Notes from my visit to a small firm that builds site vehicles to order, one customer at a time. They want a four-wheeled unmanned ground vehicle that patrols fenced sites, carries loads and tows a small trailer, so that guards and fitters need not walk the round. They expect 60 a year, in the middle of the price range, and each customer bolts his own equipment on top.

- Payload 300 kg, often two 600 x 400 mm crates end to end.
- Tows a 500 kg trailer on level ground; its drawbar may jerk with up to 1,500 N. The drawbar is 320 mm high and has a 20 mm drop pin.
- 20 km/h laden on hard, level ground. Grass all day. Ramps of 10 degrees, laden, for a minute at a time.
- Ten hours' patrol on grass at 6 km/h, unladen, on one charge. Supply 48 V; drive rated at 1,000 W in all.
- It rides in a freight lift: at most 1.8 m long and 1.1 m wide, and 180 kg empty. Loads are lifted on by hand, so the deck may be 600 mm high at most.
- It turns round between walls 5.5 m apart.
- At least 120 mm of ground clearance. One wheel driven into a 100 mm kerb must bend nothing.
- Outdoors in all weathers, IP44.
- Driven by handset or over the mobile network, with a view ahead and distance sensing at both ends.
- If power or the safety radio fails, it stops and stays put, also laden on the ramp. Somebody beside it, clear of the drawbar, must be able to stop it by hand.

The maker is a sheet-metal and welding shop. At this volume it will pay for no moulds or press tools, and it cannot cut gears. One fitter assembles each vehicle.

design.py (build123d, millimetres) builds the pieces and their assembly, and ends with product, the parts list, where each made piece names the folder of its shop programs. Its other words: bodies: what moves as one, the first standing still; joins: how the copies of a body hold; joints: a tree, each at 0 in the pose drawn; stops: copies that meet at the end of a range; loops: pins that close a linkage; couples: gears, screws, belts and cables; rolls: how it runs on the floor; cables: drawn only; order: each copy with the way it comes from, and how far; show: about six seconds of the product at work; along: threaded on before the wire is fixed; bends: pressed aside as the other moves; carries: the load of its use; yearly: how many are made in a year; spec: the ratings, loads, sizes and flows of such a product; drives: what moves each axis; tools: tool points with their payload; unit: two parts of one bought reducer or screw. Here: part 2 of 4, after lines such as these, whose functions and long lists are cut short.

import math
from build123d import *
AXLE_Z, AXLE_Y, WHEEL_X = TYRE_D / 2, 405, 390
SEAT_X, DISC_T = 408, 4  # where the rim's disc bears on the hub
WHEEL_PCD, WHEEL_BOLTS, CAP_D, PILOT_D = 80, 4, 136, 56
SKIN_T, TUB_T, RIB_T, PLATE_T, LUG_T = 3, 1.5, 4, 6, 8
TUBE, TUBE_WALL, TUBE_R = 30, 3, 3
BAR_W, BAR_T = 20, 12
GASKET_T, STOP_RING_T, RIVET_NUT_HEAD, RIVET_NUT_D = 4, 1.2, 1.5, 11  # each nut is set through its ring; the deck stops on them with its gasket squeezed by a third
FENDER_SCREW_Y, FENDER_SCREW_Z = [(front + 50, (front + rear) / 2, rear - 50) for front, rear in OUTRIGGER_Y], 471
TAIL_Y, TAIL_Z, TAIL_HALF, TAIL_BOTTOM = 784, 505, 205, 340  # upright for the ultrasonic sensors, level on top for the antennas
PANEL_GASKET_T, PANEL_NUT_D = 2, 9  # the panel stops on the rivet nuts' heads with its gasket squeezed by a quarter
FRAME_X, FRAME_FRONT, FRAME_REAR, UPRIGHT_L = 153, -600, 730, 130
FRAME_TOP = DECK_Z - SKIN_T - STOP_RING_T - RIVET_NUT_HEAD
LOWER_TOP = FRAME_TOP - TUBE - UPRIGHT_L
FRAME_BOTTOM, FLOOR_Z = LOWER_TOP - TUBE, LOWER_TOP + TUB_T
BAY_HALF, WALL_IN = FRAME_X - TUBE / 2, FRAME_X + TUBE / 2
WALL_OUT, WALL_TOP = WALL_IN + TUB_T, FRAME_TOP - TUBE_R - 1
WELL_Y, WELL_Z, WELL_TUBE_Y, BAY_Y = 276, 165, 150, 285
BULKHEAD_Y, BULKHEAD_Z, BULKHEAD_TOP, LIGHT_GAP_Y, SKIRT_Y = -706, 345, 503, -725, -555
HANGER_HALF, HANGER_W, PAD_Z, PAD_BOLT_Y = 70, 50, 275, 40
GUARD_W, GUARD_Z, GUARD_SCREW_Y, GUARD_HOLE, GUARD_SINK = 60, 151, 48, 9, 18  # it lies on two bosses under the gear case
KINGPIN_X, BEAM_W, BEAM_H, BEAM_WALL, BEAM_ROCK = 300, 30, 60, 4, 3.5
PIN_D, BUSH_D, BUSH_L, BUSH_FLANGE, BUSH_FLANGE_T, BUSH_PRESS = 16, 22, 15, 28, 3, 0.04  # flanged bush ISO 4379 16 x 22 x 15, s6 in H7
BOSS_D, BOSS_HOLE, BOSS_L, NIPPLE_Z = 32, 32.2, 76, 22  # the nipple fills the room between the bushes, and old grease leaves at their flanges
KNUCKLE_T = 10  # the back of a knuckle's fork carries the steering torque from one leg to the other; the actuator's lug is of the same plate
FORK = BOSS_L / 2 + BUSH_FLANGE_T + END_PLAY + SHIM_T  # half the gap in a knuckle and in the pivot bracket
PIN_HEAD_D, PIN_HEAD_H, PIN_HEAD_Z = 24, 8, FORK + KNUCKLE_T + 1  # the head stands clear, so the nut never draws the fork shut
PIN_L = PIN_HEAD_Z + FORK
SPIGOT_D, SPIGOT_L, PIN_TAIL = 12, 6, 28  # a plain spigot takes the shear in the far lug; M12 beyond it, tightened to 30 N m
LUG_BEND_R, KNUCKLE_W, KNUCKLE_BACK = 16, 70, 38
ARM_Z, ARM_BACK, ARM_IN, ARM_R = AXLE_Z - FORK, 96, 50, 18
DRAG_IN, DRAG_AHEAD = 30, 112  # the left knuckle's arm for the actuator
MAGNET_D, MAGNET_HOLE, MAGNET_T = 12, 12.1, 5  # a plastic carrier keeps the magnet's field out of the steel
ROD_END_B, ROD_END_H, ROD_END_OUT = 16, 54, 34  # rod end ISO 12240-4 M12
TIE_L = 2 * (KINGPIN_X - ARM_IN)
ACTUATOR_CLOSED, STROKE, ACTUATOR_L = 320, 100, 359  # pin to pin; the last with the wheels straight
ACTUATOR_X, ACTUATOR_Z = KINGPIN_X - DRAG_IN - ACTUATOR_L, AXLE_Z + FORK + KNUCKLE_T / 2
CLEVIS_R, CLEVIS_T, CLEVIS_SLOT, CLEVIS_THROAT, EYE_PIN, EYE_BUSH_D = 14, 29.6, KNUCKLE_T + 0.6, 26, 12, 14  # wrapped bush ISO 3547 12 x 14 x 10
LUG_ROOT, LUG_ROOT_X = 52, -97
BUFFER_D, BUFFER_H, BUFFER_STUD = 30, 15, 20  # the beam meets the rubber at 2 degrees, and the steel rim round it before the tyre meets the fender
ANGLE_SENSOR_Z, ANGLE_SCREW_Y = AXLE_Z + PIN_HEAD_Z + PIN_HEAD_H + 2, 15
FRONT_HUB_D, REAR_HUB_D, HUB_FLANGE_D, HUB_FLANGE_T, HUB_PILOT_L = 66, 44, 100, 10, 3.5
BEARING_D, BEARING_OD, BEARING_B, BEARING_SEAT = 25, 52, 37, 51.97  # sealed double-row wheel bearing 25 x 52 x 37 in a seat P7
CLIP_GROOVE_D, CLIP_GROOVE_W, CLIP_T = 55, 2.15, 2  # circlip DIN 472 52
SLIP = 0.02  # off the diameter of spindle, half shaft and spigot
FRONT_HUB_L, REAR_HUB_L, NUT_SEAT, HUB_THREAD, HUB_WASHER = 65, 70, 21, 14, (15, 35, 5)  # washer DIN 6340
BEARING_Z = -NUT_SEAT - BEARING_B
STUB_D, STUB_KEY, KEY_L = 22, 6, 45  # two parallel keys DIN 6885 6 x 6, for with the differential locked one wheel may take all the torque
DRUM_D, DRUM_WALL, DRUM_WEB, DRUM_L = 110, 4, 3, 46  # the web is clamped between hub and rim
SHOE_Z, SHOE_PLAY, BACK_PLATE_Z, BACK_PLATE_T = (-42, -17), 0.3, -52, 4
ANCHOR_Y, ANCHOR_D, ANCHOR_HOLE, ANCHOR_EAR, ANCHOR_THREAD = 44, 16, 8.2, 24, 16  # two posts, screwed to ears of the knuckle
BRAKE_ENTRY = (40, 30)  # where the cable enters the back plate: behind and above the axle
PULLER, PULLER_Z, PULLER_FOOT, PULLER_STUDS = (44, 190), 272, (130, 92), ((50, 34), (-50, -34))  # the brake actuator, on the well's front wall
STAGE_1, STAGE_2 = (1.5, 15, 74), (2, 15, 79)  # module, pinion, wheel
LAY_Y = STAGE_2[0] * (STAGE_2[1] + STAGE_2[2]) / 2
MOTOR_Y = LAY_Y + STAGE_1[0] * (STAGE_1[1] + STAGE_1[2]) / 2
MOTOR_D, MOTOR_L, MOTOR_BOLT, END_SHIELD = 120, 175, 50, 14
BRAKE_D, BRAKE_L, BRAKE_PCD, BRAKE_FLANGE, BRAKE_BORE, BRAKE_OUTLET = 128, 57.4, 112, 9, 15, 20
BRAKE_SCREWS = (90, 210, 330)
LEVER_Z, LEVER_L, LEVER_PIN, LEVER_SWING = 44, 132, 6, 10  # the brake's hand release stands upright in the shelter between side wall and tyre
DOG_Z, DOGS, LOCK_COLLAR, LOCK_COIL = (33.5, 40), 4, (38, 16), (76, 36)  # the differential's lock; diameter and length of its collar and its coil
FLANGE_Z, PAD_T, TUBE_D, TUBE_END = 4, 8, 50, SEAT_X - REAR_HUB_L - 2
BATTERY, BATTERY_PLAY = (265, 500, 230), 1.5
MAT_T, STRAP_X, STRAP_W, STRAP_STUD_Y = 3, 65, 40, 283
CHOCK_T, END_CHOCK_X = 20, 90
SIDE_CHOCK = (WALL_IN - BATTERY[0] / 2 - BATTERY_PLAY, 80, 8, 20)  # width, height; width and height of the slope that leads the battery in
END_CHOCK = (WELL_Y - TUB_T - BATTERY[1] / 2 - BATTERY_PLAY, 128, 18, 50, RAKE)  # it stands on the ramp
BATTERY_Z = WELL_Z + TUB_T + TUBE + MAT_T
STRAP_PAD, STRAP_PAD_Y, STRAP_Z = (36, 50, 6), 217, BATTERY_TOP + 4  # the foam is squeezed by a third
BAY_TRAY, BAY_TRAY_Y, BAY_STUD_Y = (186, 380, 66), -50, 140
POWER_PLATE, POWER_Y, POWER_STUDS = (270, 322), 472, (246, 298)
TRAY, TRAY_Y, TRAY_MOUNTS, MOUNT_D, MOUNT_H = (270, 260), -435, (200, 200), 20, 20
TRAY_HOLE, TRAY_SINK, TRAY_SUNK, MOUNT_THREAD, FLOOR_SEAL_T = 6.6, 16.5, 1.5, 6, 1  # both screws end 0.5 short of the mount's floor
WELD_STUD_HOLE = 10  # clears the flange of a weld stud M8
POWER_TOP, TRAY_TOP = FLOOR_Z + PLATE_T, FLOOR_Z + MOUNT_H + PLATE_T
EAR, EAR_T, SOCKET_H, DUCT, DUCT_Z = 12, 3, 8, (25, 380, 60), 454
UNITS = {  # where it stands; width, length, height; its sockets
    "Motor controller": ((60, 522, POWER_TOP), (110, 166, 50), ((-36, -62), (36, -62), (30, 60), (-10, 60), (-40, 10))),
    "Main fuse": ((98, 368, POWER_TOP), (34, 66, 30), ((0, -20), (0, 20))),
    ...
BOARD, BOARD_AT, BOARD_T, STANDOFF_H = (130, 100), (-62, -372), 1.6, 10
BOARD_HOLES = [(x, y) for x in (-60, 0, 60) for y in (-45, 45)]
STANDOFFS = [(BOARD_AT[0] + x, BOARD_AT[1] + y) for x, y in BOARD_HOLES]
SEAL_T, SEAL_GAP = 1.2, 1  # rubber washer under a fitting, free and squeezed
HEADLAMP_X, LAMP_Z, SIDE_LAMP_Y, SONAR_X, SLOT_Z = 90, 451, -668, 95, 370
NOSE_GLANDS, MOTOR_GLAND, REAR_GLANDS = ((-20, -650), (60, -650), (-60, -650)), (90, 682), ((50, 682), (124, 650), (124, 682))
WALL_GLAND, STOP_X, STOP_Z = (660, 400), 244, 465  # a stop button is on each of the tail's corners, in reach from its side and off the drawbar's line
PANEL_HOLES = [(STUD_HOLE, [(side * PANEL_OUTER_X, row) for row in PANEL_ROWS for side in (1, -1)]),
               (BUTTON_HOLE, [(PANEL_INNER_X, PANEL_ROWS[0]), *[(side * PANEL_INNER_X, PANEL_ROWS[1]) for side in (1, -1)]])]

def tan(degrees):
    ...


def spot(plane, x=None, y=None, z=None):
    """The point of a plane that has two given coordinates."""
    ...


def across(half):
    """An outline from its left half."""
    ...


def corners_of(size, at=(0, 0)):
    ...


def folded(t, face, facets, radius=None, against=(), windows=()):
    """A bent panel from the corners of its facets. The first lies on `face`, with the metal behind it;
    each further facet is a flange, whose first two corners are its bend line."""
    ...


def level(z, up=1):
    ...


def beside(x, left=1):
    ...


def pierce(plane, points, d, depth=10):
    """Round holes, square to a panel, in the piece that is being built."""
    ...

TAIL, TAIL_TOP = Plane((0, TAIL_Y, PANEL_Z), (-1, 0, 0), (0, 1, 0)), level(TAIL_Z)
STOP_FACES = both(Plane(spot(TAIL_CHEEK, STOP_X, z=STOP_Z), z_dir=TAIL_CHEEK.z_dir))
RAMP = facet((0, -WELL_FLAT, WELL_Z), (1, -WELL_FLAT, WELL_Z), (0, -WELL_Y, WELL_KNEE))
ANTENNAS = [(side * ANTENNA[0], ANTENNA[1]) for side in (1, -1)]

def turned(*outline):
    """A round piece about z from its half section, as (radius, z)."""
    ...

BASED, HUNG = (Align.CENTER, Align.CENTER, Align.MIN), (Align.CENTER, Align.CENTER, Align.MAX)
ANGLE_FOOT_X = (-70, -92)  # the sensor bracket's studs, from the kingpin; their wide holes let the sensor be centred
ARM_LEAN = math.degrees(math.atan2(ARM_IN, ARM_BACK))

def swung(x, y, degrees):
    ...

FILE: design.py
def make_pivot_boss():
    with BuildPart() as boss:
        Cylinder(BOSS_D / 2, BOSS_L)
        Hole(BUSH_D / 2)
        chamfer(boss.edges().filter_by(GeomType.CIRCLE), 0.5)
        pierce(beside(0), [(BOSS_D / 2, 0, NIPPLE_Z)], GREASE_NIPPLE_D)  # M6
    return boss.part


PIN_R, SPIGOT_R = PIN_D / 2 - 0.02, (SPIGOT_D - SLIP) / 2
RELIEF_R, RELIEF_AT = 1.5, (PIN_R + 1, -1.6)
PIN_SHANK = ((0, -PIN_L - PIN_TAIL), (SPIGOT_R - 1, -PIN_L - PIN_TAIL), (SPIGOT_R, -PIN_L - PIN_TAIL + 1), (SPIGOT_R, -PIN_L), (PIN_R - 0.5, -PIN_L),
             (PIN_R, -PIN_L + 0.5), (PIN_R, 0), (0, 0))


def make_pivot_pin():
    with BuildPart() as pin:
        with BuildSketch():
            RegularPolygon(PIN_HEAD_D / 2, 6, major_radius=False)
        extrude(amount=PIN_HEAD_H)
        with BuildSketch(Plane.XZ):
            Polygon(*PIN_SHANK, align=None)
            with Locations(RELIEF_AT):
                Circle(RELIEF_R, mode=Mode.SUBTRACT)  # run-out for the grinding wheel
        revolve(axis=Axis.Z)
        with Locations((0, 0, PIN_HEAD_H)):
            Hole(MAGNET_HOLE / 2, MAGNET_T)  # for the angle sensor's magnet
    return pin.part


def make_lug_packer():  # it brings the actuator's lug level with the knuckle's arm
    with BuildPart() as packer:
        Box(LUG_ROOT, BAR_W, BAR_T, align=BASED)
    return packer.part


def make_actuator_lug():
    x, heel, toe = LUG_ROOT_X - ACTUATOR_X, DRAG_AHEAD + BAR_W / 2 - 4, DRAG_AHEAD - BAR_W / 2
    with BuildPart() as lug:
        with BuildSketch() as outline:
            Polygon((x + LUG_ROOT / 2, heel), (x - LUG_ROOT / 2, heel), (x - LUG_ROOT / 2, toe), (-ARM_R, -ARM_R), (ARM_R, -ARM_R),
                    (x + LUG_ROOT / 2, toe), align=None)
            fillet(outline.vertices().group_by(Axis.Y)[0], 14)
            Circle(EYE_BUSH_D / 2, mode=Mode.SUBTRACT)
        extrude(amount=KNUCKLE_T)
    return lug.part


SPINDLE_HOLE, SPINDLE_D, COLLAR_D = 25, 24.8, 34  # the collar seats on the fork; both it and the spigot's end are welded
LEG_END, ARM_ROOT = -22, 5


def fork(upper):
    """A left knuckle with this outline of its upper leg; the lower leg is the steering arm."""
    half, out, x = KNUCKLE_W / 2, FORK + KNUCKLE_T, KNUCKLE_BACK
    back = [(x, half, out), (x, -half, out), (x, -half, -out), (x, half, -out)]
    heel, tip = half * tan(ARM_LEAN) - ARM_R / math.cos(math.radians(ARM_LEAN)), math.hypot(ARM_IN, ARM_BACK) + ARM_R
    arm = [(heel, -half), *[tuple(swung(u, tip, ARM_LEAN))[:2] for u in (-ARM_R, ARM_R)], (ARM_ROOT, half)]
    with BuildPart() as knuckle:
        add(folded(KNUCKLE_T, beside(x), [back, [*back[:2], *[(u, v, out) for u, v in upper]], [back[3], back[2], *[(u, v, -out) for u, v in arm]]], LUG_BEND_R))
        fillet(knuckle.edges().filter_by(Axis.Z).filter_by(lambda e: e.center().X < 0), 14)
        fillet(knuckle.edges().filter_by(Axis.Z).filter_by_position(Axis.X, ARM_ROOT - 0.1, ARM_ROOT + 0.1), 8)
        with BuildSketch(beside(x)) as ears:
            SlotCenterToCenter(2 * ANCHOR_Y, ANCHOR_EAR)
        extrude(ears.sketch, amount=-KNUCKLE_T)
        pierce(beside(0), [(x, end * ANCHOR_Y, 0) for end in (1, -1)], ANCHOR_HOLE, 2 * KNUCKLE_T)
        pierce(level(0), [(0, 0, out)], PIN_D, 2 * KNUCKLE_T)
        pierce(level(0), [(0, 0, -out)], SPIGOT_D, 2 * KNUCKLE_T)
        pierce(level(0), [(-ARM_IN, ARM_BACK, -out)], 12.2, 2 * KNUCKLE_T)
        pierce(beside(0), [(x, 0, 0)], SPINDLE_HOLE, 2 * KNUCKLE_T)
    return knuckle.part


def make_left_knuckle():
    half, tip = KNUCKLE_W / 2, -DRAG_AHEAD - ARM_R
    with BuildPart() as knuckle:
        add(fork([(ARM_ROOT, -half), (ARM_R - DRAG_IN - 4, tip), (-ARM_R - DRAG_IN - 4, tip), (LEG_END, half)]))
        pierce(level(0), [(-DRAG_IN, -DRAG_AHEAD, FORK + KNUCKLE_T)], EYE_BUSH_D, 2 * KNUCKLE_T)
    return knuckle.part


def make_right_knuckle():
    with BuildPart() as knuckle:
        add(mirror(fork([(LEG_END, -KNUCKLE_W / 2), (LEG_END, KNUCKLE_W / 2)]), Plane.YZ, mode=Mode.PRIVATE))
    return knuckle.part


SPINDLE_COLLAR, SPINDLE_L = (SEAT_X + z - KINGPIN_X - KNUCKLE_BACK for z in (BEARING_Z, 3))
SPINDLE_ROOT, SPINDLE_SEAT, SPINDLE_R = -KNUCKLE_T - 3, SPINDLE_COLLAR + BEARING_B - 0.5, (BEARING_D - SLIP) / 2
UNDERCUT_D, UNDERCUT_W = 11, 4  # the thread runs out under the washer, clear of the nut
SPINDLE_SPIGOT = ((SPINDLE_D / 2 - 0.5, SPINDLE_ROOT), (SPINDLE_D / 2, SPINDLE_ROOT + 0.5), (SPINDLE_D / 2, 0), (COLLAR_D / 2, 0))
SPINDLE_OUTLINE = ((COLLAR_D / 2, SPINDLE_COLLAR), (SPINDLE_R, SPINDLE_COLLAR), (SPINDLE_R, SPINDLE_SEAT - 0.5), (SPINDLE_R - 0.5, SPINDLE_SEAT),
                   (HUB_THREAD / 2, SPINDLE_SEAT), (HUB_THREAD / 2, SPINDLE_L - 1.5), (HUB_THREAD / 2 - 1.5, SPINDLE_L))


def make_spindle():
    with BuildPart() as spindle:
        add(turned((0, SPINDLE_ROOT), *SPINDLE_SPIGOT, *SPINDLE_OUTLINE, (0, SPINDLE_L)))
        with Locations((0, 0, SPINDLE_SEAT)):
            add(ring(UNDERCUT_D, BEARING_D, UNDERCUT_W), mode=Mode.SUBTRACT)
    return spindle.part


def hub_barrel(d, length):
    return [(d / 2 - 1, -length), (d / 2, 1 - length)]


def hub_flange(face):
    return [(HUB_FLANGE_D / 2, face - HUB_FLANGE_T), (HUB_FLANGE_D / 2, face),
            (PILOT_D / 2 - 0.1, face), (PILOT_D / 2 - 0.1, HUB_PILOT_L - 0.5), (PILOT_D / 2 - 0.6, HUB_PILOT_L)]


def hub(barrel, face, inside):
    with BuildPart() as piece:
        add(turned(*barrel, *hub_flange(face), *inside))
        with PolarLocations(WHEEL_PCD / 2, WHEEL_BOLTS):
            Hole(5)  # M10
    return piece.part


FRONT_HUB_BARREL = (*hub_barrel(FRONT_HUB_D, FRONT_HUB_L), (FRONT_HUB_D / 2, -DRUM_WEB - HUB_FLANGE_T))
REAR_HUB_BARREL = (*hub_barrel(REAR_HUB_D, REAR_HUB_L), (REAR_HUB_D / 2, -NUT_SEAT - 15), (PILOT_D / 2, -NUT_SEAT - 5), (PILOT_D / 2, -HUB_FLANGE_T))
FRONT_HUB_BORE = ((22, HUB_PILOT_L), (22, -NUT_SEAT), (BEARING_SEAT / 2, -NUT_SEAT), (BEARING_SEAT / 2, 1 - FRONT_HUB_L), (BEARING_OD / 2 + 0.5, -FRONT_HUB_L))
REAR_HUB_BORE = ((21, HUB_PILOT_L), (21, -NUT_SEAT), (STUB_D / 2, -NUT_SEAT), (STUB_D / 2, 0.5 - REAR_HUB_L), (STUB_D / 2 + 0.5, -REAR_HUB_L))
KEYWAY_TO = STUB_D / 2 + 2.8


def make_front_hub():
    with BuildPart() as piece:
        add(hub(FRONT_HUB_BARREL, -DRUM_WEB, FRONT_HUB_BORE))
        rod(CLIP_GROOVE_D, BEARING_Z - CLIP_GROOVE_W, BEARING_Z, mode=Mode.SUBTRACT)
    return piece.part


def make_rear_hub():
    with BuildPart() as piece:
        add(hub(REAR_HUB_BARREL, 0, REAR_HUB_BORE))
        Box(2 * KEYWAY_TO, STUB_KEY, 2 * REAR_HUB_L, mode=Mode.SUBTRACT)
    return piece.part


def ring(bore, outside, width):
    with BuildPart() as piece:
        Cylinder(outside / 2, width, align=BASED)
        Hole(bore / 2)
    return piece.part


TIE_BAR, TIE_AF, TIE_TAP, TIE_DRILL = TIE_L - 2 * ROD_END_OUT, 19, 25, 31


def make_tie_rod():
    with BuildPart() as rod:
        with BuildSketch():
            RegularPolygon(TIE_AF / 2, 6, major_radius=False)
        extrude(amount=TIE_BAR / 2, both=True)
        with Locations((0, 0, TIE_BAR / 2), Location((0, 0, -TIE_BAR / 2), (180, 0, 0))):
            Hole(6, TIE_TAP)  # M12; half a turn of a rod end sets the toe by 0.5 degrees
            Hole(5.1, TIE_DRILL)
    return rod.part


def make_sensor_bracket():
    foot, top, riser, toe, half = BEAM_H / 2 + SKIN_T, ANGLE_SENSOR_Z - AXLE_Z + SKIN_T, -50, ANGLE_FOOT_X[1] - 12, 12
    shelf = [(riser, half, top), (riser, -half, top), (riser + 14, -half, top), (-10, -22, top), (12, -22, top), (12, 22, top), (-10, 22, top),
             (riser + 14, half, top)]
    web = [*shelf[:2], (riser, -half, foot), (riser, half, foot)]
    with BuildPart() as bracket:
        add(folded(SKIN_T, level(top), [shelf, web, [*web[2:], (toe, half, foot), (toe, -half, foot)]]))
        pierce(level(0), [(x, 0, foot) for x in ANGLE_FOOT_X], WELD_STUD_HOLE)
        pierce(level(0), [(0, 0, top)], 14)
        pierce(level(0), [(0, side * ANGLE_SCREW_Y, top) for side in (1, -1)], 3)  # M3
    return bracket.part


# ---- Battery fixing and trays ----

def make_battery_mat():
    with BuildPart() as mat:
        Box(BATTERY[0] - 5, TUBE - 2 * TUBE_R, MAT_T, align=BASED)
    return mat.part


def chock(w, h, slope_w, slope_h, rake=0):
    """The battery lies toward -x."""
    with BuildPart() as block:
        with BuildSketch():
            Polygon((0, 0), (w - 2, (w - 2) * rake), (w, w * rake + 2), (w, h), (slope_w, h), (0, h - slope_h), align=None)
        extrude(amount=CHOCK_T / 2, both=True)
    return block.part


def make_battery_chock():
    return chock(*SIDE_CHOCK)


def make_end_chock():
    return chock(*END_CHOCK)


def make_strap_pad():
    with BuildPart() as pad:
        Box(*STRAP_PAD, align=HUNG)
    return pad.part


def make_battery_strap():
    end, foot, w = BATTERY[1] / 2 + BATTERY_PLAY + 1, FLOOR_Z - STRAP_Z, STRAP_W / 2
    back = [(w, end, 0), (-w, end, 0), (-w, -end, 0), (w, -end, 0)]
    legs = [[(w, y, 0), (-w, y, 0), (-w, y, foot), (w, y, foot)] for y in (end, -end)]
    feet = [[*leg[2:], (w, side * (STRAP_STUD_Y + 14), foot), (-w, side * (STRAP_STUD_Y + 14), foot)] for leg, side in zip(legs, (1, -1))]
    with BuildPart() as strap:
        add(folded(SKIN_T, level(0, -1), [back, *legs, *feet], radius=4))
        pierce(level(0), [(0, side * STRAP_STUD_Y, foot) for side in (1, -1)], WELD_STUD_HOLE)
        pierce(level(0), [(0, BAY_TRAY_Y + side * BAY_STUD_Y, 0) for side in (1, -1)], 5)
    return strap.part


def make_instrument_tray():
    x, y, h, gap = BAY_TRAY[0] / 2, BAY_TRAY[1] / 2, BAY_TRAY[2], 4
    sides = [[(s * x, y - gap, 0), (s * x, gap - y, 0), (s * x, gap - y, h), (s * x, y - gap, h)] for s in (1, -1)]
    ends = [[(x - gap, s * y, 0), (gap - x, s * y, 0), (gap - x, s * y, h), (x - gap, s * y, h)] for s in (1, -1)]
    with BuildPart() as tray:
        add(folded(TUB_T, level(0, -1), [across([(x, -y, 0), (x, y, 0)]), *sides, *ends]))
        with GridLocations(2 * STRAP_X, 2 * BAY_STUD_Y, 2, 2):
            Hole(3.3)
    return tray.part


def ear_screws(top):
    """The two screws of each unit that stands at this height."""
    return [(x, y + side * (length + EAR) / 2) for (x, y, z), (_, length, _), _ in UNITS.values() if z == top for side in (1, -1)]


def make_power_plate():
    with BuildPart() as plate:
        with BuildSketch():
            with Locations((0, POWER_Y)):
                RectangleRounded(*POWER_PLATE, 6)
        extrude(amount=-PLATE_T)
        with Locations(*corners_of(POWER_STUDS, (0, POWER_Y))):
            Hole(WELD_STUD_HOLE / 2)
        with Locations(*ear_screws(POWER_TOP)):
            Hole(2)  # M4
    return plate.part


def make_electronics_tray():
    with BuildPart() as plate:
        with BuildSketch():
            with Locations((0, TRAY_Y)):
                RectangleRounded(*TRAY, 6)
        extrude(amount=-PLATE_T)
        with Locations(*corners_of(TRAY_MOUNTS, (0, TRAY_Y))):
            CounterSinkHole(TRAY_HOLE / 2, TRAY_SINK / 2, counter_sink_angle=90)
        with Locations(*ear_screws(TRAY_TOP)):
            Hole(2)  # M4
        with Locations(*STANDOFFS):
            Hole(1.5)  # M3
    return plate.part


def make_controller_board():
    with BuildPart() as board:
        with BuildSketch():
            Rectangle(*BOARD)
            with Locations(*BOARD_HOLES):
                Circle(1.6, mode=Mode.SUBTRACT)
        extrude(amount=BOARD_T)
    return board.part


# ---- Transaxle, motor and brake: bought; z along the axle, x toward the motor ----

CASE_IN, CASE_WALL, DIFF_Z = (-66, -12), 6, -12
GUARD_X, GUARD_THREAD = sum(CASE_IN) / 2, 17
RING_Z, LAY_WHEEL_Z, GEAR_BEARING_Z = (-62, -40), (-35, -19), (-76, -12)
CAGE_BEARING_Z, AXLE_BEARING_Z, AXLE_SEAL_Z = (-80, 20), TUBE_END - 24, TUBE_END - 8
STUB_Z, STUB_END = SEAT_X - REAR_HUB_L, SEAT_X + 3
KEY_SEATS = [Rot(0, 0, turn) * Pos(STUB_D / 2 - 3.5, 0, STUB_Z + (REAR_HUB_L - NUT_SEAT) / 2) for turn in (0, 180)]


def rod(d, start, end, x=0, y=0, mode=Mode.ADD):
    """A round feature along z in the piece that is being built."""
    extrude(Face(Wire.make_circle(d / 2, Plane((x, y, start)))), amount=end - start, mode=mode)


def hexagon(across_flats, start, end, mode=Mode.ADD):
    """A hexagonal feature along z in the piece that is being built."""
    with BuildSketch(Plane.XY.offset(start)) as section:
        RegularPolygon(across_flats / 2, 6, major_radius=False)
    extrude(section.sketch, amount=end - start, mode=mode)


def teeth(module, count, start, end):
    """Involute teeth, 20 degrees, with 0.2 module of backlash."""
    pitch = module * count / 2
    base, root = pitch * math.cos(math.radians(20)), pitch - 1.25 * module
    involute = lambda r: math.tan(a := math.acos(min(base / r, 1))) - a
    flank = [(r, (math.pi / 2 - 0.1) / count + involute(pitch) - involute(r))
             for r in (root, max(base, pitch - 0.6 * module), pitch + 0.2 * module, pitch + 0.95 * module)]
    tooth = [(r, -a) for r, a in flank] + flank[::-1]
    points = [(r * math.cos(a + k * math.tau / count), r * math.sin(a + k * math.tau / count), start) for k in range(count) for r, a in tooth]
    extrude(Face(Wire.make_polygon(points)), amount=end - start, dir=(0, 0, 1))


def dogs(first, start, end):
    """The teeth of the differential's lock, in the piece that is being built."""
    tooth = Solid.revolve(Plane.XZ * Pos(15, (start + end) / 2) * Face.make_rect(4.4, end - start), 180 / DOGS - 4, Axis.Z)
    add([Rot(0, 0, first + k * 360 / DOGS) * tooth for k in range(DOGS)])


LOCK_OUTLET = 38 + LOCK_COIL[1] / 2


def make_lock_collar():
    """Springs slide it on the left half shaft into the cage's dogs, and the coil round the tube draws it out."""
    with BuildPart() as collar:
        rod(LOCK_COLLAR[0], DOG_Z[1], DOG_Z[1] + LOCK_COLLAR[1])
        dogs(180 / DOGS, DOG_Z[0] + 0.5, DOG_Z[1])
        Hole(12.5)
    return collar.part

def make_transaxle_case():
    low, high, cut = CASE_IN[0] - CASE_WALL, CASE_IN[1] + CASE_WALL, Mode.SUBTRACT
    with BuildPart() as case:
        with BuildSketch(Plane.XY.offset(low)):
            for x, r in ((0, 89), (LAY_Y, 65), (MOTOR_Y, 34)):
                with Locations((x, 0)):
                    Circle(r)
            flank = ((22, 86), (LAY_Y + 16, 62), (MOTOR_Y + 15, 30))
            Polygon(*[(x, -y) for x, y in flank], *flank[::-1], align=None)
        extrude(amount=high - low)
        for x, y in ((-92, 0), (MOTOR_Y + 36, 0), *[(x, side * y) for x, y in ((-68, 62), (74, 76), (140, 51)) for side in (1, -1)]):
            rod(14, -52, -26, x, y)  # bosses of the screws that close the case
        with BuildSketch(Plane.XY.offset(high)):
            with Locations((MOTOR_Y, 0)):
                RectangleRounded(MOTOR_D, MOTOR_D, 10)
        extrude(amount=FLANGE_Z - high)
        rod(88, high, 38)
        rod(76, -90, low)
        rod(LOCK_COIL[0], 38, 38 + LOCK_COIL[1])
        with Locations((0, LOCK_COIL[0] / 2, LOCK_OUTLET)):
            Box(16, 16, 16)  # outlet of the coil's lead
        with Locations(*[Location((end * GUARD_SCREW_Y, GUARD_Z - AXLE_Z, GUARD_X), (-90, 0, 0)) for end in (1, -1)]):
            Cylinder(10, 26, align=BASED)
            Cylinder(4, GUARD_THREAD, align=BASED, mode=Mode.SUBTRACT)  # M8, for the gear guard
        rod(TUBE_D, -TUBE_END, TUBE_END)
        for x in (LAY_Y, MOTOR_Y):
            rod(46, -80, FLANGE_Z, x)
        for side in (1, -1):
            rod(62, side * (AXLE_BEARING_Z - 7), side * TUBE_END)
            with Locations((0, PAD_Z - AXLE_Z - PAD_T / 2, side * FRAME_X)):
                Box(2 * PAD_BOLT_Y + 26, PAD_T, HANGER_W + 6)
            with Locations((0, 20, side * FRAME_X)):
                Box(44, 12, HANGER_W + 6)
            pierce(Plane.XZ, [(x, PAD_Z - AXLE_Z, side * FRAME_X) for x in (PAD_BOLT_Y, -PAD_BOLT_Y)], 11)
            rod(43, side * 90, side * (AXLE_BEARING_Z - 7), mode=cut)
            rod(52, side * AXLE_BEARING_Z, side * TUBE_END, mode=cut)
        rod(40, -TUBE_END, TUBE_END, mode=cut)
        for d, x in ((166, 0), (118, LAY_Y), (40, MOTOR_Y)):
            rod(d, *CASE_IN, x, mode=cut)
        rod(77, CASE_IN[1], CAGE_BEARING_Z[1], mode=cut)
        rod(62, CAGE_BEARING_Z[0], CAGE_BEARING_Z[1] + 14, mode=cut)
        for x in (LAY_Y, MOTOR_Y):
            rod(35, GEAR_BEARING_Z[0], GEAR_BEARING_Z[1] + 10, x, mode=cut)
        rod(26, high, FLANGE_Z, MOTOR_Y, mode=cut)
        rod(40, 0, FLANGE_Z, MOTOR_Y, mode=cut)
        for x, y in corners_of((2 * MOTOR_BOLT, 2 * MOTOR_BOLT), (MOTOR_Y, 0)):
            rod(6, FLANGE_Z - 13, FLANGE_Z, x, y, mode=cut)
    return case.part


def make_differential():
    with BuildPart() as cage:
        teeth(STAGE_2[0], STAGE_2[2], *RING_Z)
        rod(72, RING_Z[1], 16)
        rod(40, CASE_IN[0] + 0.1, CAGE_BEARING_Z[1] - 0.1)
        rod(34.94, CAGE_BEARING_Z[0] + 0.5, DOG_Z[0])
        dogs(0, DOG_Z[0], DOG_Z[1] - 0.5)
        rod(60, DIFF_Z - 22, DIFF_Z + 22, mode=Mode.SUBTRACT)
        rod(25.1, -100, 100, mode=Mode.SUBTRACT)
        with Locations((0, 0, DIFF_Z)):
            Box(36, 80, 40, mode=Mode.SUBTRACT)  # windows
            Cylinder(5, 66, rotation=(0, 90, 0))  # cross pin
        with Locations(*[Location((side * 14, 0, DIFF_Z), (0, side * 90, 0)) for side in (1, -1)]):
            Cone(9, 16, 11, align=BASED)  # bevel pinions, as their pitch cones
    return cage.part


def make_layshaft():
    with BuildPart() as shaft:
        teeth(STAGE_2[0], STAGE_2[1], RING_Z[0] - 1, RING_Z[1] + 1)
        teeth(STAGE_1[0], STAGE_1[2], *LAY_WHEEL_Z)
        rod(21, CASE_IN[0] + 0.1, CASE_IN[1] - 0.1)
        rod(16.94, GEAR_BEARING_Z[0] + 0.5, GEAR_BEARING_Z[1] + 9.5)
    return shaft.part


def make_input_pinion():
    with BuildPart() as shaft:
        teeth(STAGE_1[0], STAGE_1[1], LAY_WHEEL_Z[0] - 1, LAY_WHEEL_Z[1] + 1)
        rod(18.5, CASE_IN[0] + 0.1, CASE_IN[1] - 0.1)
        rod(16.94, GEAR_BEARING_Z[0] + 0.5, GEAR_BEARING_Z[1] + 9.5)
        hexagon(11.04, -18, 0, Mode.SUBTRACT)  # splined socket
    return shaft.part


def half_shaft(centre):
    """With its bevel side gear; the differential's middle lies at z = centre."""
    seat = SEAT_X - NUT_SEAT - 0.5
    with BuildPart() as shaft:
        add(turned((0, centre + 9.6), (13.8, centre + 9.6), (24.8, centre + 16.6), (24.8, centre + 21.9), (12.47, centre + 21.9), (12.47, STUB_Z - 1.5),
                   (14, STUB_Z - 1.5), (14, STUB_Z),
                   ((STUB_D - SLIP) / 2, STUB_Z), ((STUB_D - SLIP) / 2, seat), (7, seat), (7, STUB_END - 1), (6, STUB_END), (0, STUB_END)))
        with Locations(*KEY_SEATS):
            add(make_key(), mode=Mode.SUBTRACT)
    return shaft.part


def make_left_half_shaft():
    return half_shaft(DIFF_Z)


def make_right_half_shaft():
    return half_shaft(-DIFF_Z)


def sealed_bearing(bore, outside, width):
    with BuildPart() as bearing:
        add(ring(bore, outside, width))
        with Locations((0, 0, 0), (0, 0, width - 0.6)):
            add(ring(0.72 * bore + 0.28 * outside, 0.22 * bore + 0.78 * outside, 0.6), mode=Mode.SUBTRACT)  # the seals lie below the faces
    return bearing.part


def raceways(r, play):
    """The face between a wheel bearing's rings."""
    half = [(r + 4 + play, 2), (r + 4 + play, 10 + play), (r + play, 14 + play)]
    return [*half, *[(radius, BEARING_B - z) for radius, z in half[::-1]]]


BEARING_RACE = 17.5


def make_hub_bearing_inner_ring():
    return turned((BEARING_D / 2, 0), (BEARING_RACE, 0), (BEARING_RACE, 2), *raceways(BEARING_RACE, 0), (BEARING_RACE, BEARING_B - 2),
                  (BEARING_RACE, BEARING_B), (BEARING_D / 2, BEARING_B))


def make_hub_bearing_outer_ring():
    (lip, _), *race, _ = raceways(BEARING_RACE, 0.04)
    return turned((BEARING_OD / 2, 0), (lip, 0), *race, (lip, BEARING_B), (BEARING_OD / 2, BEARING_B))


def make_axle_seal():
    """Lip seal 25 x 52 x 7; the lip is drawn into its shaft."""
    return turned((26, 0), (26, 7), (15, 7), (13, 5), (12.1, 2.2), (12.1, 1.6), (13, 0.5), (15.5, 0.5), (15.5, 5), (24, 5), (24, 0))


MOTOR_STACK = (38, MOTOR_L - 37)


def make_motor_housing():
    with BuildPart() as housing:
        with BuildSketch():
            RectangleRounded(MOTOR_D, MOTOR_D, 10)
            with GridLocations(2 * MOTOR_BOLT, 2 * MOTOR_BOLT, 2, 2):
                Circle(3.3, mode=Mode.SUBTRACT)
        extrude(amount=10)
        rod(39.9, -3.5, 0)
        rod(MOTOR_D - 12, 10, MOTOR_L)
        rod(BRAKE_D, MOTOR_L - END_SHIELD, MOTOR_L)
        with Locations((0, 0, 16)), PolarLocations(MOTOR_D / 2 - 4, 20):
            Box(8, 3, MOTOR_L - 30, align=BASED)  # cooling fins
        with Locations((MOTOR_D / 2 - 2, 0, 60)):
            Box(20, 36, 70)  # terminal box
        rod(100, END_SHIELD, MOTOR_L - END_SHIELD, mode=Mode.SUBTRACT)
        rod(35, 4, MOTOR_L - 4, mode=Mode.SUBTRACT)
        rod(20, -4, MOTOR_L, mode=Mode.SUBTRACT)
        with Locations((0, 0, MOTOR_L)), PolarLocations(BRAKE_PCD / 2, 3, BRAKE_SCREWS[0]):
            Hole(3, END_SHIELD)  # M6
    return housing.part


def make_motor_stator():
    with BuildPart() as stator:
        rod(100, *MOTOR_STACK)
        rod(92, MOTOR_STACK[0] - 16, MOTOR_STACK[1] + 16)  # end windings
        rod(61, 0, MOTOR_L, mode=Mode.SUBTRACT)
        with PolarLocations(32, 12):
            Box(8, 2.5, 2 * MOTOR_L, mode=Mode.SUBTRACT)  # slots
    return stator.part


def make_motor_rotor():
    with BuildPart() as rotor:
        rod(60, *MOTOR_STACK)
        rod(21, 14.1, MOTOR_L - 14.1)
        rod(16.94, -5, MOTOR_L + BRAKE_FLANGE)
        hexagon(11, -21, -5)  # spline
        rod(BRAKE_BORE - SLIP, MOTOR_L, MOTOR_L + BRAKE_FLANGE + 20)
        with Locations((BRAKE_BORE / 2 - 0.5, 0, MOTOR_L + BRAKE_FLANGE + 10)):
            Box(5, 5, 16)  # its key drives the brake's disc
    return rotor.part


def make_brake_body():
    with BuildPart() as body:
        Cylinder(BRAKE_D / 2, BRAKE_L, align=BASED)
        chamfer(body.edges().group_by(Axis.Z)[-1], 2)
        rod(102, BRAKE_FLANGE, BRAKE_FLANGE + 9.2, mode=Mode.SUBTRACT)
        rod(35, 0, BRAKE_L - 5, mode=Mode.SUBTRACT)
        with PolarLocations(BRAKE_PCD / 2, 3, BRAKE_SCREWS[0]):
            Hole(3.2)
        with Locations((BRAKE_D / 2 + 2, 0, BRAKE_OUTLET)):
            Box(12, 16, 16)  # lead's outlet
        pierce(Plane.YZ, [(side * BRAKE_D / 2, 0, LEVER_Z) for side in (1, -1)], LEVER_PIN + 0.1)
    return body.part


def make_brake_lever():
    """A yoke on two pins in the brake's body. It lifts the brake only while a hand holds it outward, and the brake's springs bring it back."""
    inner = BRAKE_D / 2 + 3
    with BuildPart() as lever:
        with BuildSketch(Plane.XY.offset(LEVER_Z)):
            Circle(inner + 4)
            Circle(inner, mode=Mode.SUBTRACT)
            with Locations((0, -8)):
                Rectangle(2 * BRAKE_D, BRAKE_D, align=(Align.CENTER, Align.MAX), mode=Mode.SUBTRACT)
        extrude(amount=6, both=True)
        with Locations(*[(side * (BRAKE_D / 2 - 2), 0, LEVER_Z) for side in (1, -1)]):
            Cylinder(LEVER_PIN / 2, 14, rotation=(0, 90, 0))
        with Locations(Location((0, inner + 2, LEVER_Z), (-90, 0, 0))):
            Cylinder(5, LEVER_L - inner - 2, align=BASED)
        with Locations((0, LEVER_L, LEVER_Z)):
            Sphere(12.5)
    return lever.part


def make_brake_disc():
    with BuildPart() as disc:
        rod(100, BRAKE_FLANGE + 0.1, BRAKE_FLANGE + 9.1)
        rod(34, BRAKE_FLANGE, BRAKE_FLANGE + 20)
        Hole(BRAKE_BORE / 2)
        Box(BRAKE_BORE / 2 + 2.3, 5, BRAKE_L, align=(Align.MIN, Align.CENTER, Align.MIN), mode=Mode.SUBTRACT)  # keyway
    return disc.part


# ---- Front brakes: bought; z along the axle from the rim's seat, x to the rear ----

KNUCKLE_FACE = KINGPIN_X + KNUCKLE_BACK - SEAT_X


def make_brake_drum():
    inner, outer = DRUM_D / 2, DRUM_D / 2 + DRUM_WALL
    with BuildPart() as drum:
        add(turned((PILOT_D / 2, 0), (PILOT_D / 2, -DRUM_WEB), (inner, -DRUM_WEB), (inner, 1 - DRUM_L), (inner + 1, -DRUM_L), (outer, -DRUM_L), (outer, -2), (outer - 2, 0)))
        with PolarLocations(WHEEL_PCD / 2, WHEEL_BOLTS):
            Hole(5.5)
    return drum.part


def make_brake_plate():
    """The back plate with both shoes, drawn released."""
    bore, rim, inner = FRONT_HUB_D + 4, DRUM_D + 2 * DRUM_WALL, BACK_PLATE_Z + BACK_PLATE_T
    with BuildPart() as plate:
        rod(DRUM_D - 2 * SHOE_PLAY, *SHOE_Z)
        rod(DRUM_D - 14, *SHOE_Z, mode=Mode.SUBTRACT)
        rod(DRUM_D - 12, sum(SHOE_Z) / 2 - 2, sum(SHOE_Z) / 2 + 2)  # the shoes' webs
        Box(DRUM_D, 8, 2 * DRUM_L, mode=Mode.SUBTRACT)
        rod(rim + 8, BACK_PLATE_Z, inner + 6)
        rod(rim + 3, inner, inner + 6, mode=Mode.SUBTRACT)  # its lip laps the drum and keeps mud out
        for end in (1, -1):
            rod(ANCHOR_D, KNUCKLE_FACE, SHOE_Z[1] - 4, end * ANCHOR_Y)  # posts, which run on as the shoes' pivot and cam
            rod(8, KNUCKLE_FACE, KNUCKLE_FACE + ANCHOR_THREAD, end * ANCHOR_Y, mode=Mode.SUBTRACT)  # M8
            rod(12, BACK_PLATE_Z - 12, BACK_PLATE_Z, BRAKE_ENTRY[0], end * BRAKE_ENTRY[1])  # cable entries for a left and a right wheel
        rod(bore, BACK_PLATE_Z, 0, mode=Mode.SUBTRACT)
    return plate.part


PULLER_AXIS = SKIN_T + PULLER[0] / 2 - 1


def make_brake_actuator():
    """It stands on z = 0; a brake cable leaves each end, along x. Spring, screw and balance bar are inside."""
    d, length = PULLER
    with BuildPart() as unit:
        with BuildSketch():
            RectangleRounded(*PULLER_FOOT, 8)
            with Locations(*PULLER_STUDS):
                Circle(WELD_STUD_HOLE / 2, mode=Mode.SUBTRACT)
        extrude(amount=SKIN_T)
        with Locations(Location((0, 0, PULLER_AXIS), (0, 90, 0))):
            Cylinder(d / 2, length)
            Cylinder(6, length + 20)  # cable adjusters
        with Locations(Location((-20, 30, PULLER_AXIS - 5), (0, 90, 0))):
            Cylinder(15, 76)  # motor and holding clutch
        with Locations(Location((30, 0, PULLER_AXIS), (90, 0, 0))):
            Cylinder(6, d / 2 + 8, align=BASED)  # caging screw, reached from below
    return unit.part


# ---- Steering actuator and rod ends: bought ----

GEAR_CASE, GEAR_CASE_D, MOTOR_DROP, SCREW_NUT_L = (CLEVIS_THROAT + 4, 80), 70, 62, 20


def clevis():
    """A forked end whose pin stands on z; its throat lies toward +x."""
    with BuildPart() as end:
        Cylinder(CLEVIS_R, CLEVIS_T)
        Box(GEAR_CASE[0], 2 * CLEVIS_R, CLEVIS_T, align=(Align.MIN, Align.CENTER, Align.CENTER))
        Box(2 * CLEVIS_THROAT, 2 * CLEVIS_THROAT, CLEVIS_SLOT, mode=Mode.SUBTRACT)
        Hole(EYE_PIN / 2 + 0.05)
    return end.part


def make_actuator_case():
    """The rear pin stands on z, the rod points to +x."""
    tube = ACTUATOR_CLOSED - sum(GEAR_CASE) - 5
    with BuildPart() as case:
        add(clevis())
        with BuildSketch(Plane.YZ.offset(GEAR_CASE[0])):
            with Locations((0, -MOTOR_DROP / 2)):
                SlotCenterToCenter(MOTOR_DROP, GEAR_CASE_D, rotation=90)
        extrude(amount=GEAR_CASE[1] - GEAR_CASE[0])
        with Locations(Plane.YZ.offset(GEAR_CASE[1])):
            Cylinder(21, tube, align=BASED)
            with Locations((0, -MOTOR_DROP)):
                Cylinder(33, 120, align=BASED)  # motor
            Cylinder(18.1, SCREW_NUT_L + STROKE, align=BASED, mode=Mode.SUBTRACT)
            Cylinder(CLEVIS_R - 0.95, tube, align=BASED, mode=Mode.SUBTRACT)
    return case.part


def make_actuator_rod():
    """The front pin stands on z; the case lies toward +x."""
    tail = ACTUATOR_CLOSED - GEAR_CASE[1]
    with BuildPart() as piston:
        add(clevis())
        with Locations(Plane.YZ.offset(tail)):
            Cylinder(CLEVIS_R - 1, tail - GEAR_CASE[0], align=HUNG)
            Cylinder(18, SCREW_NUT_L, align=HUNG)  # the screw's nut
    return piston.part


def make_rod_end():
    with BuildPart() as body:
        Cylinder(16, 12, rotation=(90, 0, 0))
        fillet(body.edges().filter_by(GeomType.CIRCLE), 1.8)
        add(turned((0, -13), (5.9, -13), (6, -21), (6, 1.5 - ROD_END_H), (4.8, -ROD_END_H), (0, -ROD_END_H)))
        Sphere(11.14, mode=Mode.SUBTRACT)
    return body.part


def make_rod_end_ball():
    with BuildPart() as ball:
        Sphere(11.11)
        Box(30, ROD_END_B, 30, mode=Mode.INTERSECT)
        Cylinder(6, ROD_END_B, rotation=(90, 0, 0), mode=Mode.SUBTRACT)
    return ball.part


# ---- Electrical units: bought ----

def make_battery():
    with BuildPart() as pack:
        Box(*BATTERY, align=BASED)
        fillet(pack.edges().filter_by_position(Axis.Z, 1, BATTERY[2]), 8)
        for x, y in BATTERY_POSTS:
            rod(22, BATTERY[2], BATTERY[2] + SOCKET_H, x, y)  # M8 terminals under their boots, the charging plug and the data plug
        with Locations(*[(0, side * BATTERY[1] / 2, BATTERY[2] - 35) for side in (1, -1)]):
            Box(76, 30, 24, mode=Mode.SUBTRACT)  # handholds
    return pack.part


BATTERY_POSTS = ((108, 200), (22, 200), (-18, 200), (108, -215))


def electrical_unit(name):
    _, (width, length, height), sockets = UNITS[name]
    with BuildPart() as unit:
        Box(width, length, height, align=BASED)
        fillet(unit.edges().filter_by(Axis.Y).group_by(Axis.Z)[-1], 3)
        if width > 65:
            with Locations(*[(side * width / 2, 0, z) for side in (1, -1) for z in range(8, height - 6, 7)]):
                Box(8, length, 3, mode=Mode.SUBTRACT)  # cooling fins
        Box(min(width - 8, 40), length + 2 * EAR, EAR_T, align=BASED)
        with Locations(*[(x, y, height) for x, y in sockets]):
            Box(14, 14, SOCKET_H, align=BASED)
        with GridLocations(0, length + EAR, 1, 2):
            Hole(2.25)
    return unit.part


def make_cable_duct():
    """Its back lies toward +x."""
    with BuildPart() as duct:
        Box(*DUCT)
        Box(DUCT[0] - 3, DUCT[1], DUCT[2] - 3, mode=Mode.SUBTRACT)
        with GridLocations(0, 25, 1, 15):
            Box(DUCT[0] - 10, 6, DUCT[2], mode=Mode.SUBTRACT)  # slots
    return duct.part


def make_angle_sensor():
    with BuildPart() as sensor:
        with BuildSketch():
            SlotCenterToCenter(2 * ANGLE_SCREW_Y, 12, rotation=90)
        extrude(amount=EAR_T)
        rod(20, 0, 12)
        rod(13.5, -SKIN_T, 0)
        with GridLocations(0, 2 * ANGLE_SCREW_Y, 1, 2):
            Hole(1.7)
    return sensor.part


STUD_L = 11  # the hollow threaded stud of a lamp or antenna; the panel's face is z = 0
STOP_DEPTH = 47


def lamp(width, height, depth):
    with BuildPart() as body:
        with BuildSketch():
            RectangleRounded(width, height, 0.45 * height)
        extrude(amount=depth)
        chamfer(body.edges().group_by(Axis.Z)[-1], 2)
        add(turned((0, -STUD_L), (7.2, -STUD_L), (8, 0.8 - STUD_L), (8, 0), (0, 0)))
    return body.part


def make_sonar():
    # The barrel is long enough to bring its face out ahead of the skid plate's edge
    return turned((0, -26), (8, -26), (8, 0), (9.5, 0), (9.5, 2), (7, 2), (7, 28), (6, 28), (6, 27.5), (0, 27.5))


def make_camera():
    return turned((0, -34), (8, -34), (8, 0), (9.5, 0), (9.5, 2), (7.5, 2), (7.5, 18), (6, 18), (4, 16), (0, 17))


def make_antenna():
    return turned((0, -STUD_L), (8, -STUD_L), (8, 0), (23, 0), (23, 6), (19, 12), (0, 14))


def make_stop_button():
    return turned((0, -STOP_DEPTH), (10, -STOP_DEPTH), (10, -16), (11, -16), (11, 0), (14.75, 0), (14.75, 11), (11, 11), (11, 20), (20, 20),
                  (20, 31), (15, 37), (0, 39))


def make_isolator():
    with BuildPart() as switch:
        add(turned((0, -38), (10.5, -38), (10.5, -16), (11, -16), (11, 0), (19, 0), (19, 6), (15, 10), (0, 10)))
        with Locations((0, 0, 10)):
            Box(8, 32, 16, align=BASED)
    return switch.part


def capped_socket():
    return turned((0, -26), (11, -26), (11, 0), (15, 0), (15, 3), (13, 3), (13, 14), (11, 16), (0, 16))


def gland(d, bore):
    return turned((bore / 2, -9), (d / 2, -9), (d / 2, 0), (d / 2 + 3, 0), (d / 2 + 3, 5), (d / 2, 5), (d / 2, 7), (d / 2 + 2.5, 7), (d / 2 + 2.5, 19),
                  (d / 2 - 1, 24), (bore / 2, 24))


def panel_seal(d):
    return ring(d, d + 4, SEAL_T)


# ---- Standard parts ----

PITCH = {3: 0.5, 4: 0.7, 5: 0.8, 6: 1, 8: 1.25, 10: 1.5, 12: 1.75, 14: 2}
HEXAGON = {5: (8, 3.5, 4.7), 6: (10, 4, 5.2), 8: (13, 5.3, 6.8), 10: (16, 6.4, 8.4), 12: (18, 7.5, 10.8), 14: (21, 8.8, 12.8)}  # across flats, bolt head, nut


def shank(d, length, top=0):
    return [(0, -length), (0.4 * d, -length), (d / 2, 0.1 * d - length), (d / 2, top)]


def hex_bolt(d, length):
    with BuildPart() as bolt:
        add(turned(*shank(d, length), (0, 0)))
        hexagon(HEXAGON[d][0], 0, HEXAGON[d][1])
    return bolt.part


def cap_screw(d, length):
    head = {3: 5.5, 4: 7, 5: 8.5, 6: 10, 8: 13, 10: 16}[d]
    with BuildPart() as screw:
        add(turned(*shank(d, length), (head / 2, 0), (head / 2, 0.9 * d), (head / 2 - 0.1 * d, d), (0, d)))
        hexagon(0.8 * d, 0.45 * d, d, Mode.SUBTRACT)
    return screw.part


def countersunk_screw(d, length):
    with BuildPart() as screw:
        add(turned(*shank(d, length, -0.62 * d), (1.12 * d, 0), (0, 0)))
        hexagon(0.63 * d, -0.4 * d, 0, Mode.SUBTRACT)
    return screw.part


def nut(d, across_flats, height, collar=0):
    with BuildPart() as piece:
        hexagon(across_flats, 0, height)
        if collar:
            rod(0.9 * across_flats, height, height + collar)
        Hole(d / 2)
    return piece.part


def lock_nut(d):
    return nut(d, HEXAGON[d][0], HEXAGON[d][2], 0.3 * d)


SHOULDER_SCREW_D = 12  # shoulder diameter, h8
SHOULDER_SCREW_L = 30  # shoulder length, +0.25 / 0
SHOULDER_SCREW_M = 10  # thread, major diameter
SHOULDER_SCREW_PITCH = 1.5  # thread pitch
SHOULDER_SCREW_B = 16  # thread length below the shoulder, neck included
SHOULDER_SCREW_NECK = 7.91  # neck diameter between thread and shoulder
SHOULDER_SCREW_NECKW = 3  # neck length, without thread
SHOULDER_SCREW_RELIEF = 2  # grinding relief under the head, where the shoulder doesn't guide
SHOULDER_SCREW_HEAD = 18  # head diameter
SHOULDER_SCREW_K = 8  # head height
SHOULDER_SCREW_HEX = 6  # hexagon socket, across flats
SHOULDER_SCREW_SOCKET = 4.9  # socket depth


def make_shoulder_screw():
    down = (Align.CENTER, Align.CENTER, Align.MAX)
    with BuildPart() as screw:
        with Locations((0, 0, SHOULDER_SCREW_L + SHOULDER_SCREW_K)):
            Cylinder(SHOULDER_SCREW_HEAD / 2, SHOULDER_SCREW_K, align=down)
        chamfer(screw.edges().group_by(Axis.Z)[-1], 0.04 * SHOULDER_SCREW_HEAD)
        with BuildSketch(Plane.XY.offset(SHOULDER_SCREW_L + SHOULDER_SCREW_K)):
            RegularPolygon(SHOULDER_SCREW_HEX / 2, 6, major_radius=False)
        extrude(amount=-SHOULDER_SCREW_SOCKET, mode=Mode.SUBTRACT)
        with Locations((0, 0, SHOULDER_SCREW_L)):
            Cylinder(0.47 * SHOULDER_SCREW_D, SHOULDER_SCREW_RELIEF, align=down)
        with Locations((0, 0, SHOULDER_SCREW_L - SHOULDER_SCREW_RELIEF)):
            Cylinder(SHOULDER_SCREW_D / 2, SHOULDER_SCREW_L - SHOULDER_SCREW_RELIEF, align=down)  # the ground shoulder
        chamfer(screw.edges().group_by(Axis.Z)[0], 0.03 * SHOULDER_SCREW_D)
        Cylinder(SHOULDER_SCREW_NECK / 2, SHOULDER_SCREW_NECKW, align=down)
        with Locations((0, 0, -SHOULDER_SCREW_NECKW)):
            Cylinder(SHOULDER_SCREW_M / 2, SHOULDER_SCREW_B - SHOULDER_SCREW_NECKW, align=down)  # the thread, at its major diameter
        chamfer(screw.edges().group_by(Axis.Z)[0], 0.6 * SHOULDER_SCREW_PITCH)
    return screw.part


RIVET_NUTS = {8: (RIVET_NUT_D, 16, 11, 19), 6: (PANEL_NUT_D, 13, 10, 16.5)}  # hole, head, and the depths between which the thread lies


def rivet_nut(d):  # without the collar that setting folds behind the wall
    hole, head, neck, length = RIVET_NUTS[d]
    r, bore = hole / 2 - 0.05, d / 2 + 0.5
    return turned((d / 2, -length), (r, -length), (r, 0), (head / 2, 0), (head / 2, RIVET_NUT_HEAD), (bore, RIVET_NUT_HEAD), (bore, -neck), (d / 2, -neck))


GREASE_NIPPLE_D = 6  # thread, major diameter
GREASE_NIPPLE_DEEP = 5.5  # length of the thread
GREASE_NIPPLE_AF = 7  # hexagon, across flats
GREASE_NIPPLE_BODY = 3  # height of the hexagon
GREASE_NIPPLE_ANGLE = 0  # the head's lean from the thread's axis
GREASE_NIPPLE_Z = 3  # height at which the head's axis leaves the thread's
GREASE_NIPPLE_OUT = 0  # along the head's axis to its foot
GREASE_NIPPLE_HEAD = 6.5  # diameter of the head's bead, which the coupler grips


def make_grease_nipple():
    lean = math.radians(GREASE_NIPPLE_ANGLE)
    along = (math.sin(lean), 0, math.cos(lean))
    with BuildPart() as nipple:
        Cylinder(GREASE_NIPPLE_D / 2, GREASE_NIPPLE_DEEP, align=(Align.CENTER, Align.CENTER, Align.MAX))
        chamfer(nipple.edges().group_by(Axis.Z)[0], 0.6)
        with BuildSketch():
            RegularPolygon(GREASE_NIPPLE_AF / 2, 6, major_radius=False, rotation=30)  # a flat faces +x
        extrude(amount=GREASE_NIPPLE_BODY)
        with BuildSketch(Plane(origin=(0, 0, GREASE_NIPPLE_Z), x_dir=(along[2], 0, -along[0]), z_dir=(0, -1, 0))):  # half the head
            f = GREASE_NIPPLE_OUT
            Polygon((0, 0), (3, 0), (3, f), (2.45, f + 1.4), (2.45, f + 2.8), (GREASE_NIPPLE_HEAD / 2, f + 3.8), (GREASE_NIPPLE_HEAD / 2, f + 4.9), (1.6, f + 7.5), (0, f + 7.5), align=None)
        revolve(axis=Axis((0, 0, GREASE_NIPPLE_Z), along))
        with Locations(Plane(origin=(0, 0, GREASE_NIPPLE_Z), x_dir=(along[2], 0, -along[0]), z_dir=along).offset(GREASE_NIPPLE_OUT + 7.5)):
            Cylinder(1, 1, mode=Mode.SUBTRACT)
            with Locations((0, 0, -0.9)):
                Sphere(0.9)  # the ball that closes it
        with Locations((0, 0, -GREASE_NIPPLE_DEEP)):
            Cylinder(1.25, GREASE_NIPPLE_DEEP + GREASE_NIPPLE_Z, align=(Align.CENTER, Align.CENTER, Align.MIN), mode=Mode.SUBTRACT)
    return nipple.part


def make_weld_stud():
    return turned((0, 0), (4.5, 0), (4.5, 1), (4, 1), (4, 15.2), (3.2, 16), (0, 16))


def make_bush():
    r, end = (BUSH_D + BUSH_PRESS) / 2, BUSH_FLANGE_T - BUSH_L
    return turned((PIN_D / 2, end), (r - 0.4, end), (r, end + 0.4), (r, 0), (BUSH_FLANGE / 2, 0), (BUSH_FLANGE / 2, BUSH_FLANGE_T), (PIN_D / 2, BUSH_FLANGE_T))


def make_circlip():
    outer = CLIP_GROOVE_D / 2
    with BuildPart() as clip:
        with BuildSketch():
            Circle(outer)
            with Locations((0, -1)):
                Circle(outer - 3.7, mode=Mode.SUBTRACT)  # it thins toward its lugs
            with Locations(*[(side * 6.3, 3.9 - outer) for side in (1, -1)]):
                Circle(2.6)
                Circle(1.25, mode=Mode.SUBTRACT)  # for the pliers
            Rectangle(7.6, CLIP_GROOVE_D, align=(Align.CENTER, Align.MAX), mode=Mode.SUBTRACT)
        extrude(amount=CLIP_T)
    return clip.part


def make_key():
    with BuildPart() as key:
        with BuildSketch(Plane.YZ):
            SlotOverall(KEY_L, STUB_KEY, rotation=90)
        extrude(amount=STUB_KEY)
    return key.part


def make_buffer():
    return turned(*shank(8, BUFFER_STUD), (BUFFER_D / 2, 0), (BUFFER_D / 2, BUFFER_H - 1), (BUFFER_D / 2 - 1, BUFFER_H), (0, BUFFER_H))


def make_rubber_mount():
    return turned((3, 0), (MOUNT_D / 2, 0), (MOUNT_D / 2, MOUNT_H), (3, MOUNT_H), (3, MOUNT_H - MOUNT_THREAD), (0, MOUNT_H - MOUNT_THREAD),
                  (0, MOUNT_THREAD), (3, MOUNT_THREAD))


def make_clinch_stud():
    return turned(*[(r, -z) for r, z in shank(5, 12)], (0, 0))


def make_sensor_magnet():
    return turned((0, 0), (MAGNET_D / 2, 0), (MAGNET_D / 2, MAGNET_T), (0, MAGNET_T))


def make_standoff():
    with BuildPart() as post:
        hexagon(5.5, 0, STANDOFF_H)
        rod(3, -6, 0)
        rod(3, 3, STANDOFF_H, mode=Mode.SUBTRACT)
    return post.part


# ---- Where the pieces go ----

UP, DOWN, LEFT, RIGHT, BACK, AHEAD = (0, 0, 1), (0, 0, -1), (1, 0, 0), (-1, 0, 0), (0, 1, 0), (0, -1, 0)
SIDES = (1, -1)  # left, right


def facing(point, way, x_dir=None):
    return Plane(point, x_dir=x_dir, z_dir=way).location


FRONT = Pos(0, -AXLE_Y, AXLE_Z)
TRANSAXLE = facing((0, AXLE_Y, AXLE_Z), LEFT, BACK)
MOTOR = TRANSAXLE * Pos(MOTOR_Y, 0, FLANGE_Z)
HALF_SHAFTS = [TRANSAXLE, TRANSAXLE * Rot(180, 0, 0)]
SEATS = [facing((side * SEAT_X, y, AXLE_Z), (side, 0, 0), BACK) for y in (-AXLE_Y, AXLE_Y) for side in SIDES]
KINGPINS = [FRONT * Pos(side * KINGPIN_X, 0, 0) for side in SIDES]
PIVOTS = [*KINGPINS, FRONT * Rot(90, 0, 0)]
BOSSES = [place * Rot(0, 0, turn) for place, turn in zip(PIVOTS, (-75, -105, -90))]  # each nipple points where a grease gun has room
BOSS_ENDS = [place * Rot(turn, 0, 0) for place in PIVOTS for turn in (0, 180)]
TIE_Y, TIE_Z = ARM_BACK - AXLE_Y, ARM_Z + ROD_END_B / 2
ROD_ENDS = [facing((side * TIE_L / 2, TIE_Y, TIE_Z), (side, 0, 0), (0, side, 0)) for side in SIDES]
ACTUATOR_Y, LUG_Z = -AXLE_Y - DRAG_AHEAD, AXLE_Z + BEAM_H / 2 + BAR_T
ACTUATOR_PINS = [Pos(ACTUATOR_X + length, ACTUATOR_Y, ACTUATOR_Z) for length in (0, ACTUATOR_L)]
BRAKE = MOTOR * Pos(0, 0, MOTOR_L)
RAIL_ENDS = [facing((side * FRAME_X, y, top - TUBE / 2), way, LEFT) for y, way in ((FRAME_FRONT, AHEAD), (FRAME_REAR, BACK))
             for top in (LOWER_TOP, FRAME_TOP) for side in SIDES]
SIDE_CHOCKS = [facing((side * (WALL_IN - SIDE_CHOCK[0]), y, BATTERY_Z - MAT_T), (0, -side, 0), (side, 0, 0))
               for side in SIDES for y in (WELL_TUBE_Y, -WELL_TUBE_Y)]
END_CHOCK_Y = WELL_Y - TUB_T - END_CHOCK[0]
END_CHOCKS = [facing((side * END_CHOCK_X, end * END_CHOCK_Y, spot(RAMP.offset(-TUB_T), 0, -END_CHOCK_Y).Z), (end, 0, 0), (0, end, 0))
              for end in SIDES for side in SIDES]
GUIDE_X = WALL_IN + LUG_T / 2
SLIPPERS = [(side, end) for side in SIDES for end in SIDES]
BRAKE_ACTUATOR = facing((0, -WELL_Y, PULLER_Z), AHEAD, LEFT)
GEAR_GUARD = Pos(GUARD_X, AXLE_Y, GUARD_Z)
STRAP_STUDS = corners_of((2 * STRAP_X, 2 * STRAP_STUD_Y))
PLATE_STUDS = corners_of(POWER_STUDS, (0, POWER_Y))
BAY_STUDS = corners_of((2 * STRAP_X, 2 * BAY_STUD_Y), (0, BAY_TRAY_Y))
FENDER_SCREWS = [(side, y) for row in FENDER_SCREW_Y for side in SIDES for y in row]
PAD_BOLTS = corners_of((2 * FRAME_X, 2 * PAD_BOLT_Y), (0, AXLE_Y))
MOUNTS = corners_of(TRAY_MOUNTS, (0, TRAY_Y))


TAIL_PANEL = TAIL.location * Pos(0, 0, RIVET_NUT_HEAD)


def on_panel(places, gap=SEAL_GAP):
    return [TAIL_PANEL * Pos(-x, y, SKIN_T + gap) for x, y in places]


def on_bulkhead(x, z, gap=SEAL_GAP):
    return facing((x, BULKHEAD_Y - gap, z), AHEAD, LEFT)


def behind(places, depth):
    return [place * Pos(0, 0, -depth) * Rot(180, 0, 0) for place in places]


HEADLAMPS = [on_bulkhead(side * HEADLAMP_X, LAMP_Z, 0) for side in SIDES]
SIDE_LAMPS = [facing((side * WALL_OUT, SIDE_LAMP_Y, LAMP_Z), (side, 0, 0), BACK) for side in SIDES]

TAIL_LAMPS = on_panel(PANEL_HOLES[0][1][:2], 0)
SONARS = [*[on_bulkhead(side * SONAR_X, SLOT_Z) for side in SIDES], *on_panel(PANEL_HOLES[0][1][2:])]
CAMERA = on_bulkhead(0, SLOT_Z)
AERIALS = [Pos(x, y, TAIL_Z + SEAL_GAP) for x, y in ANTENNAS]
PAYLOAD_SOCKET, ISOLATOR, CHARGE_SOCKET = on_panel(PANEL_HOLES[1][1])  # all beside the hitch pin's way down
STOP_BUTTONS = [face.offset(SEAL_GAP).location for face in STOP_FACES]
BUTTONS = [PAYLOAD_SOCKET, ISOLATOR, CHARGE_SOCKET, *STOP_BUTTONS]
WALL_GLANDS = [facing((side * (WALL_OUT + SEAL_GAP), *WALL_GLAND), (side, 0, 0), BACK) for side in SIDES]
SMALL_GLANDS = [facing((x, y, z - SEAL_GAP), DOWN) for places, z in ((NOSE_GLANDS, BULKHEAD_Z), (REAR_GLANDS, LOWER_TOP)) for x, y in places] + WALL_GLANDS
LARGE_GLAND = facing((*MOTOR_GLAND, LOWER_TOP - SEAL_GAP), DOWN)
IN_TUB, IN_SKIN = [*SONARS[:2], CAMERA, *SMALL_GLANDS], [*SONARS[2:], *AERIALS]  # the M16 fittings that have a rubber washer
SMALL_NUTS = [*behind([*HEADLAMPS, *SIDE_LAMPS], TUB_T), *behind(IN_TUB, TUB_T + SEAL_GAP), *behind(TAIL_LAMPS, SKIN_T), *behind(IN_SKIN, SKIN_T + SEAL_GAP)]
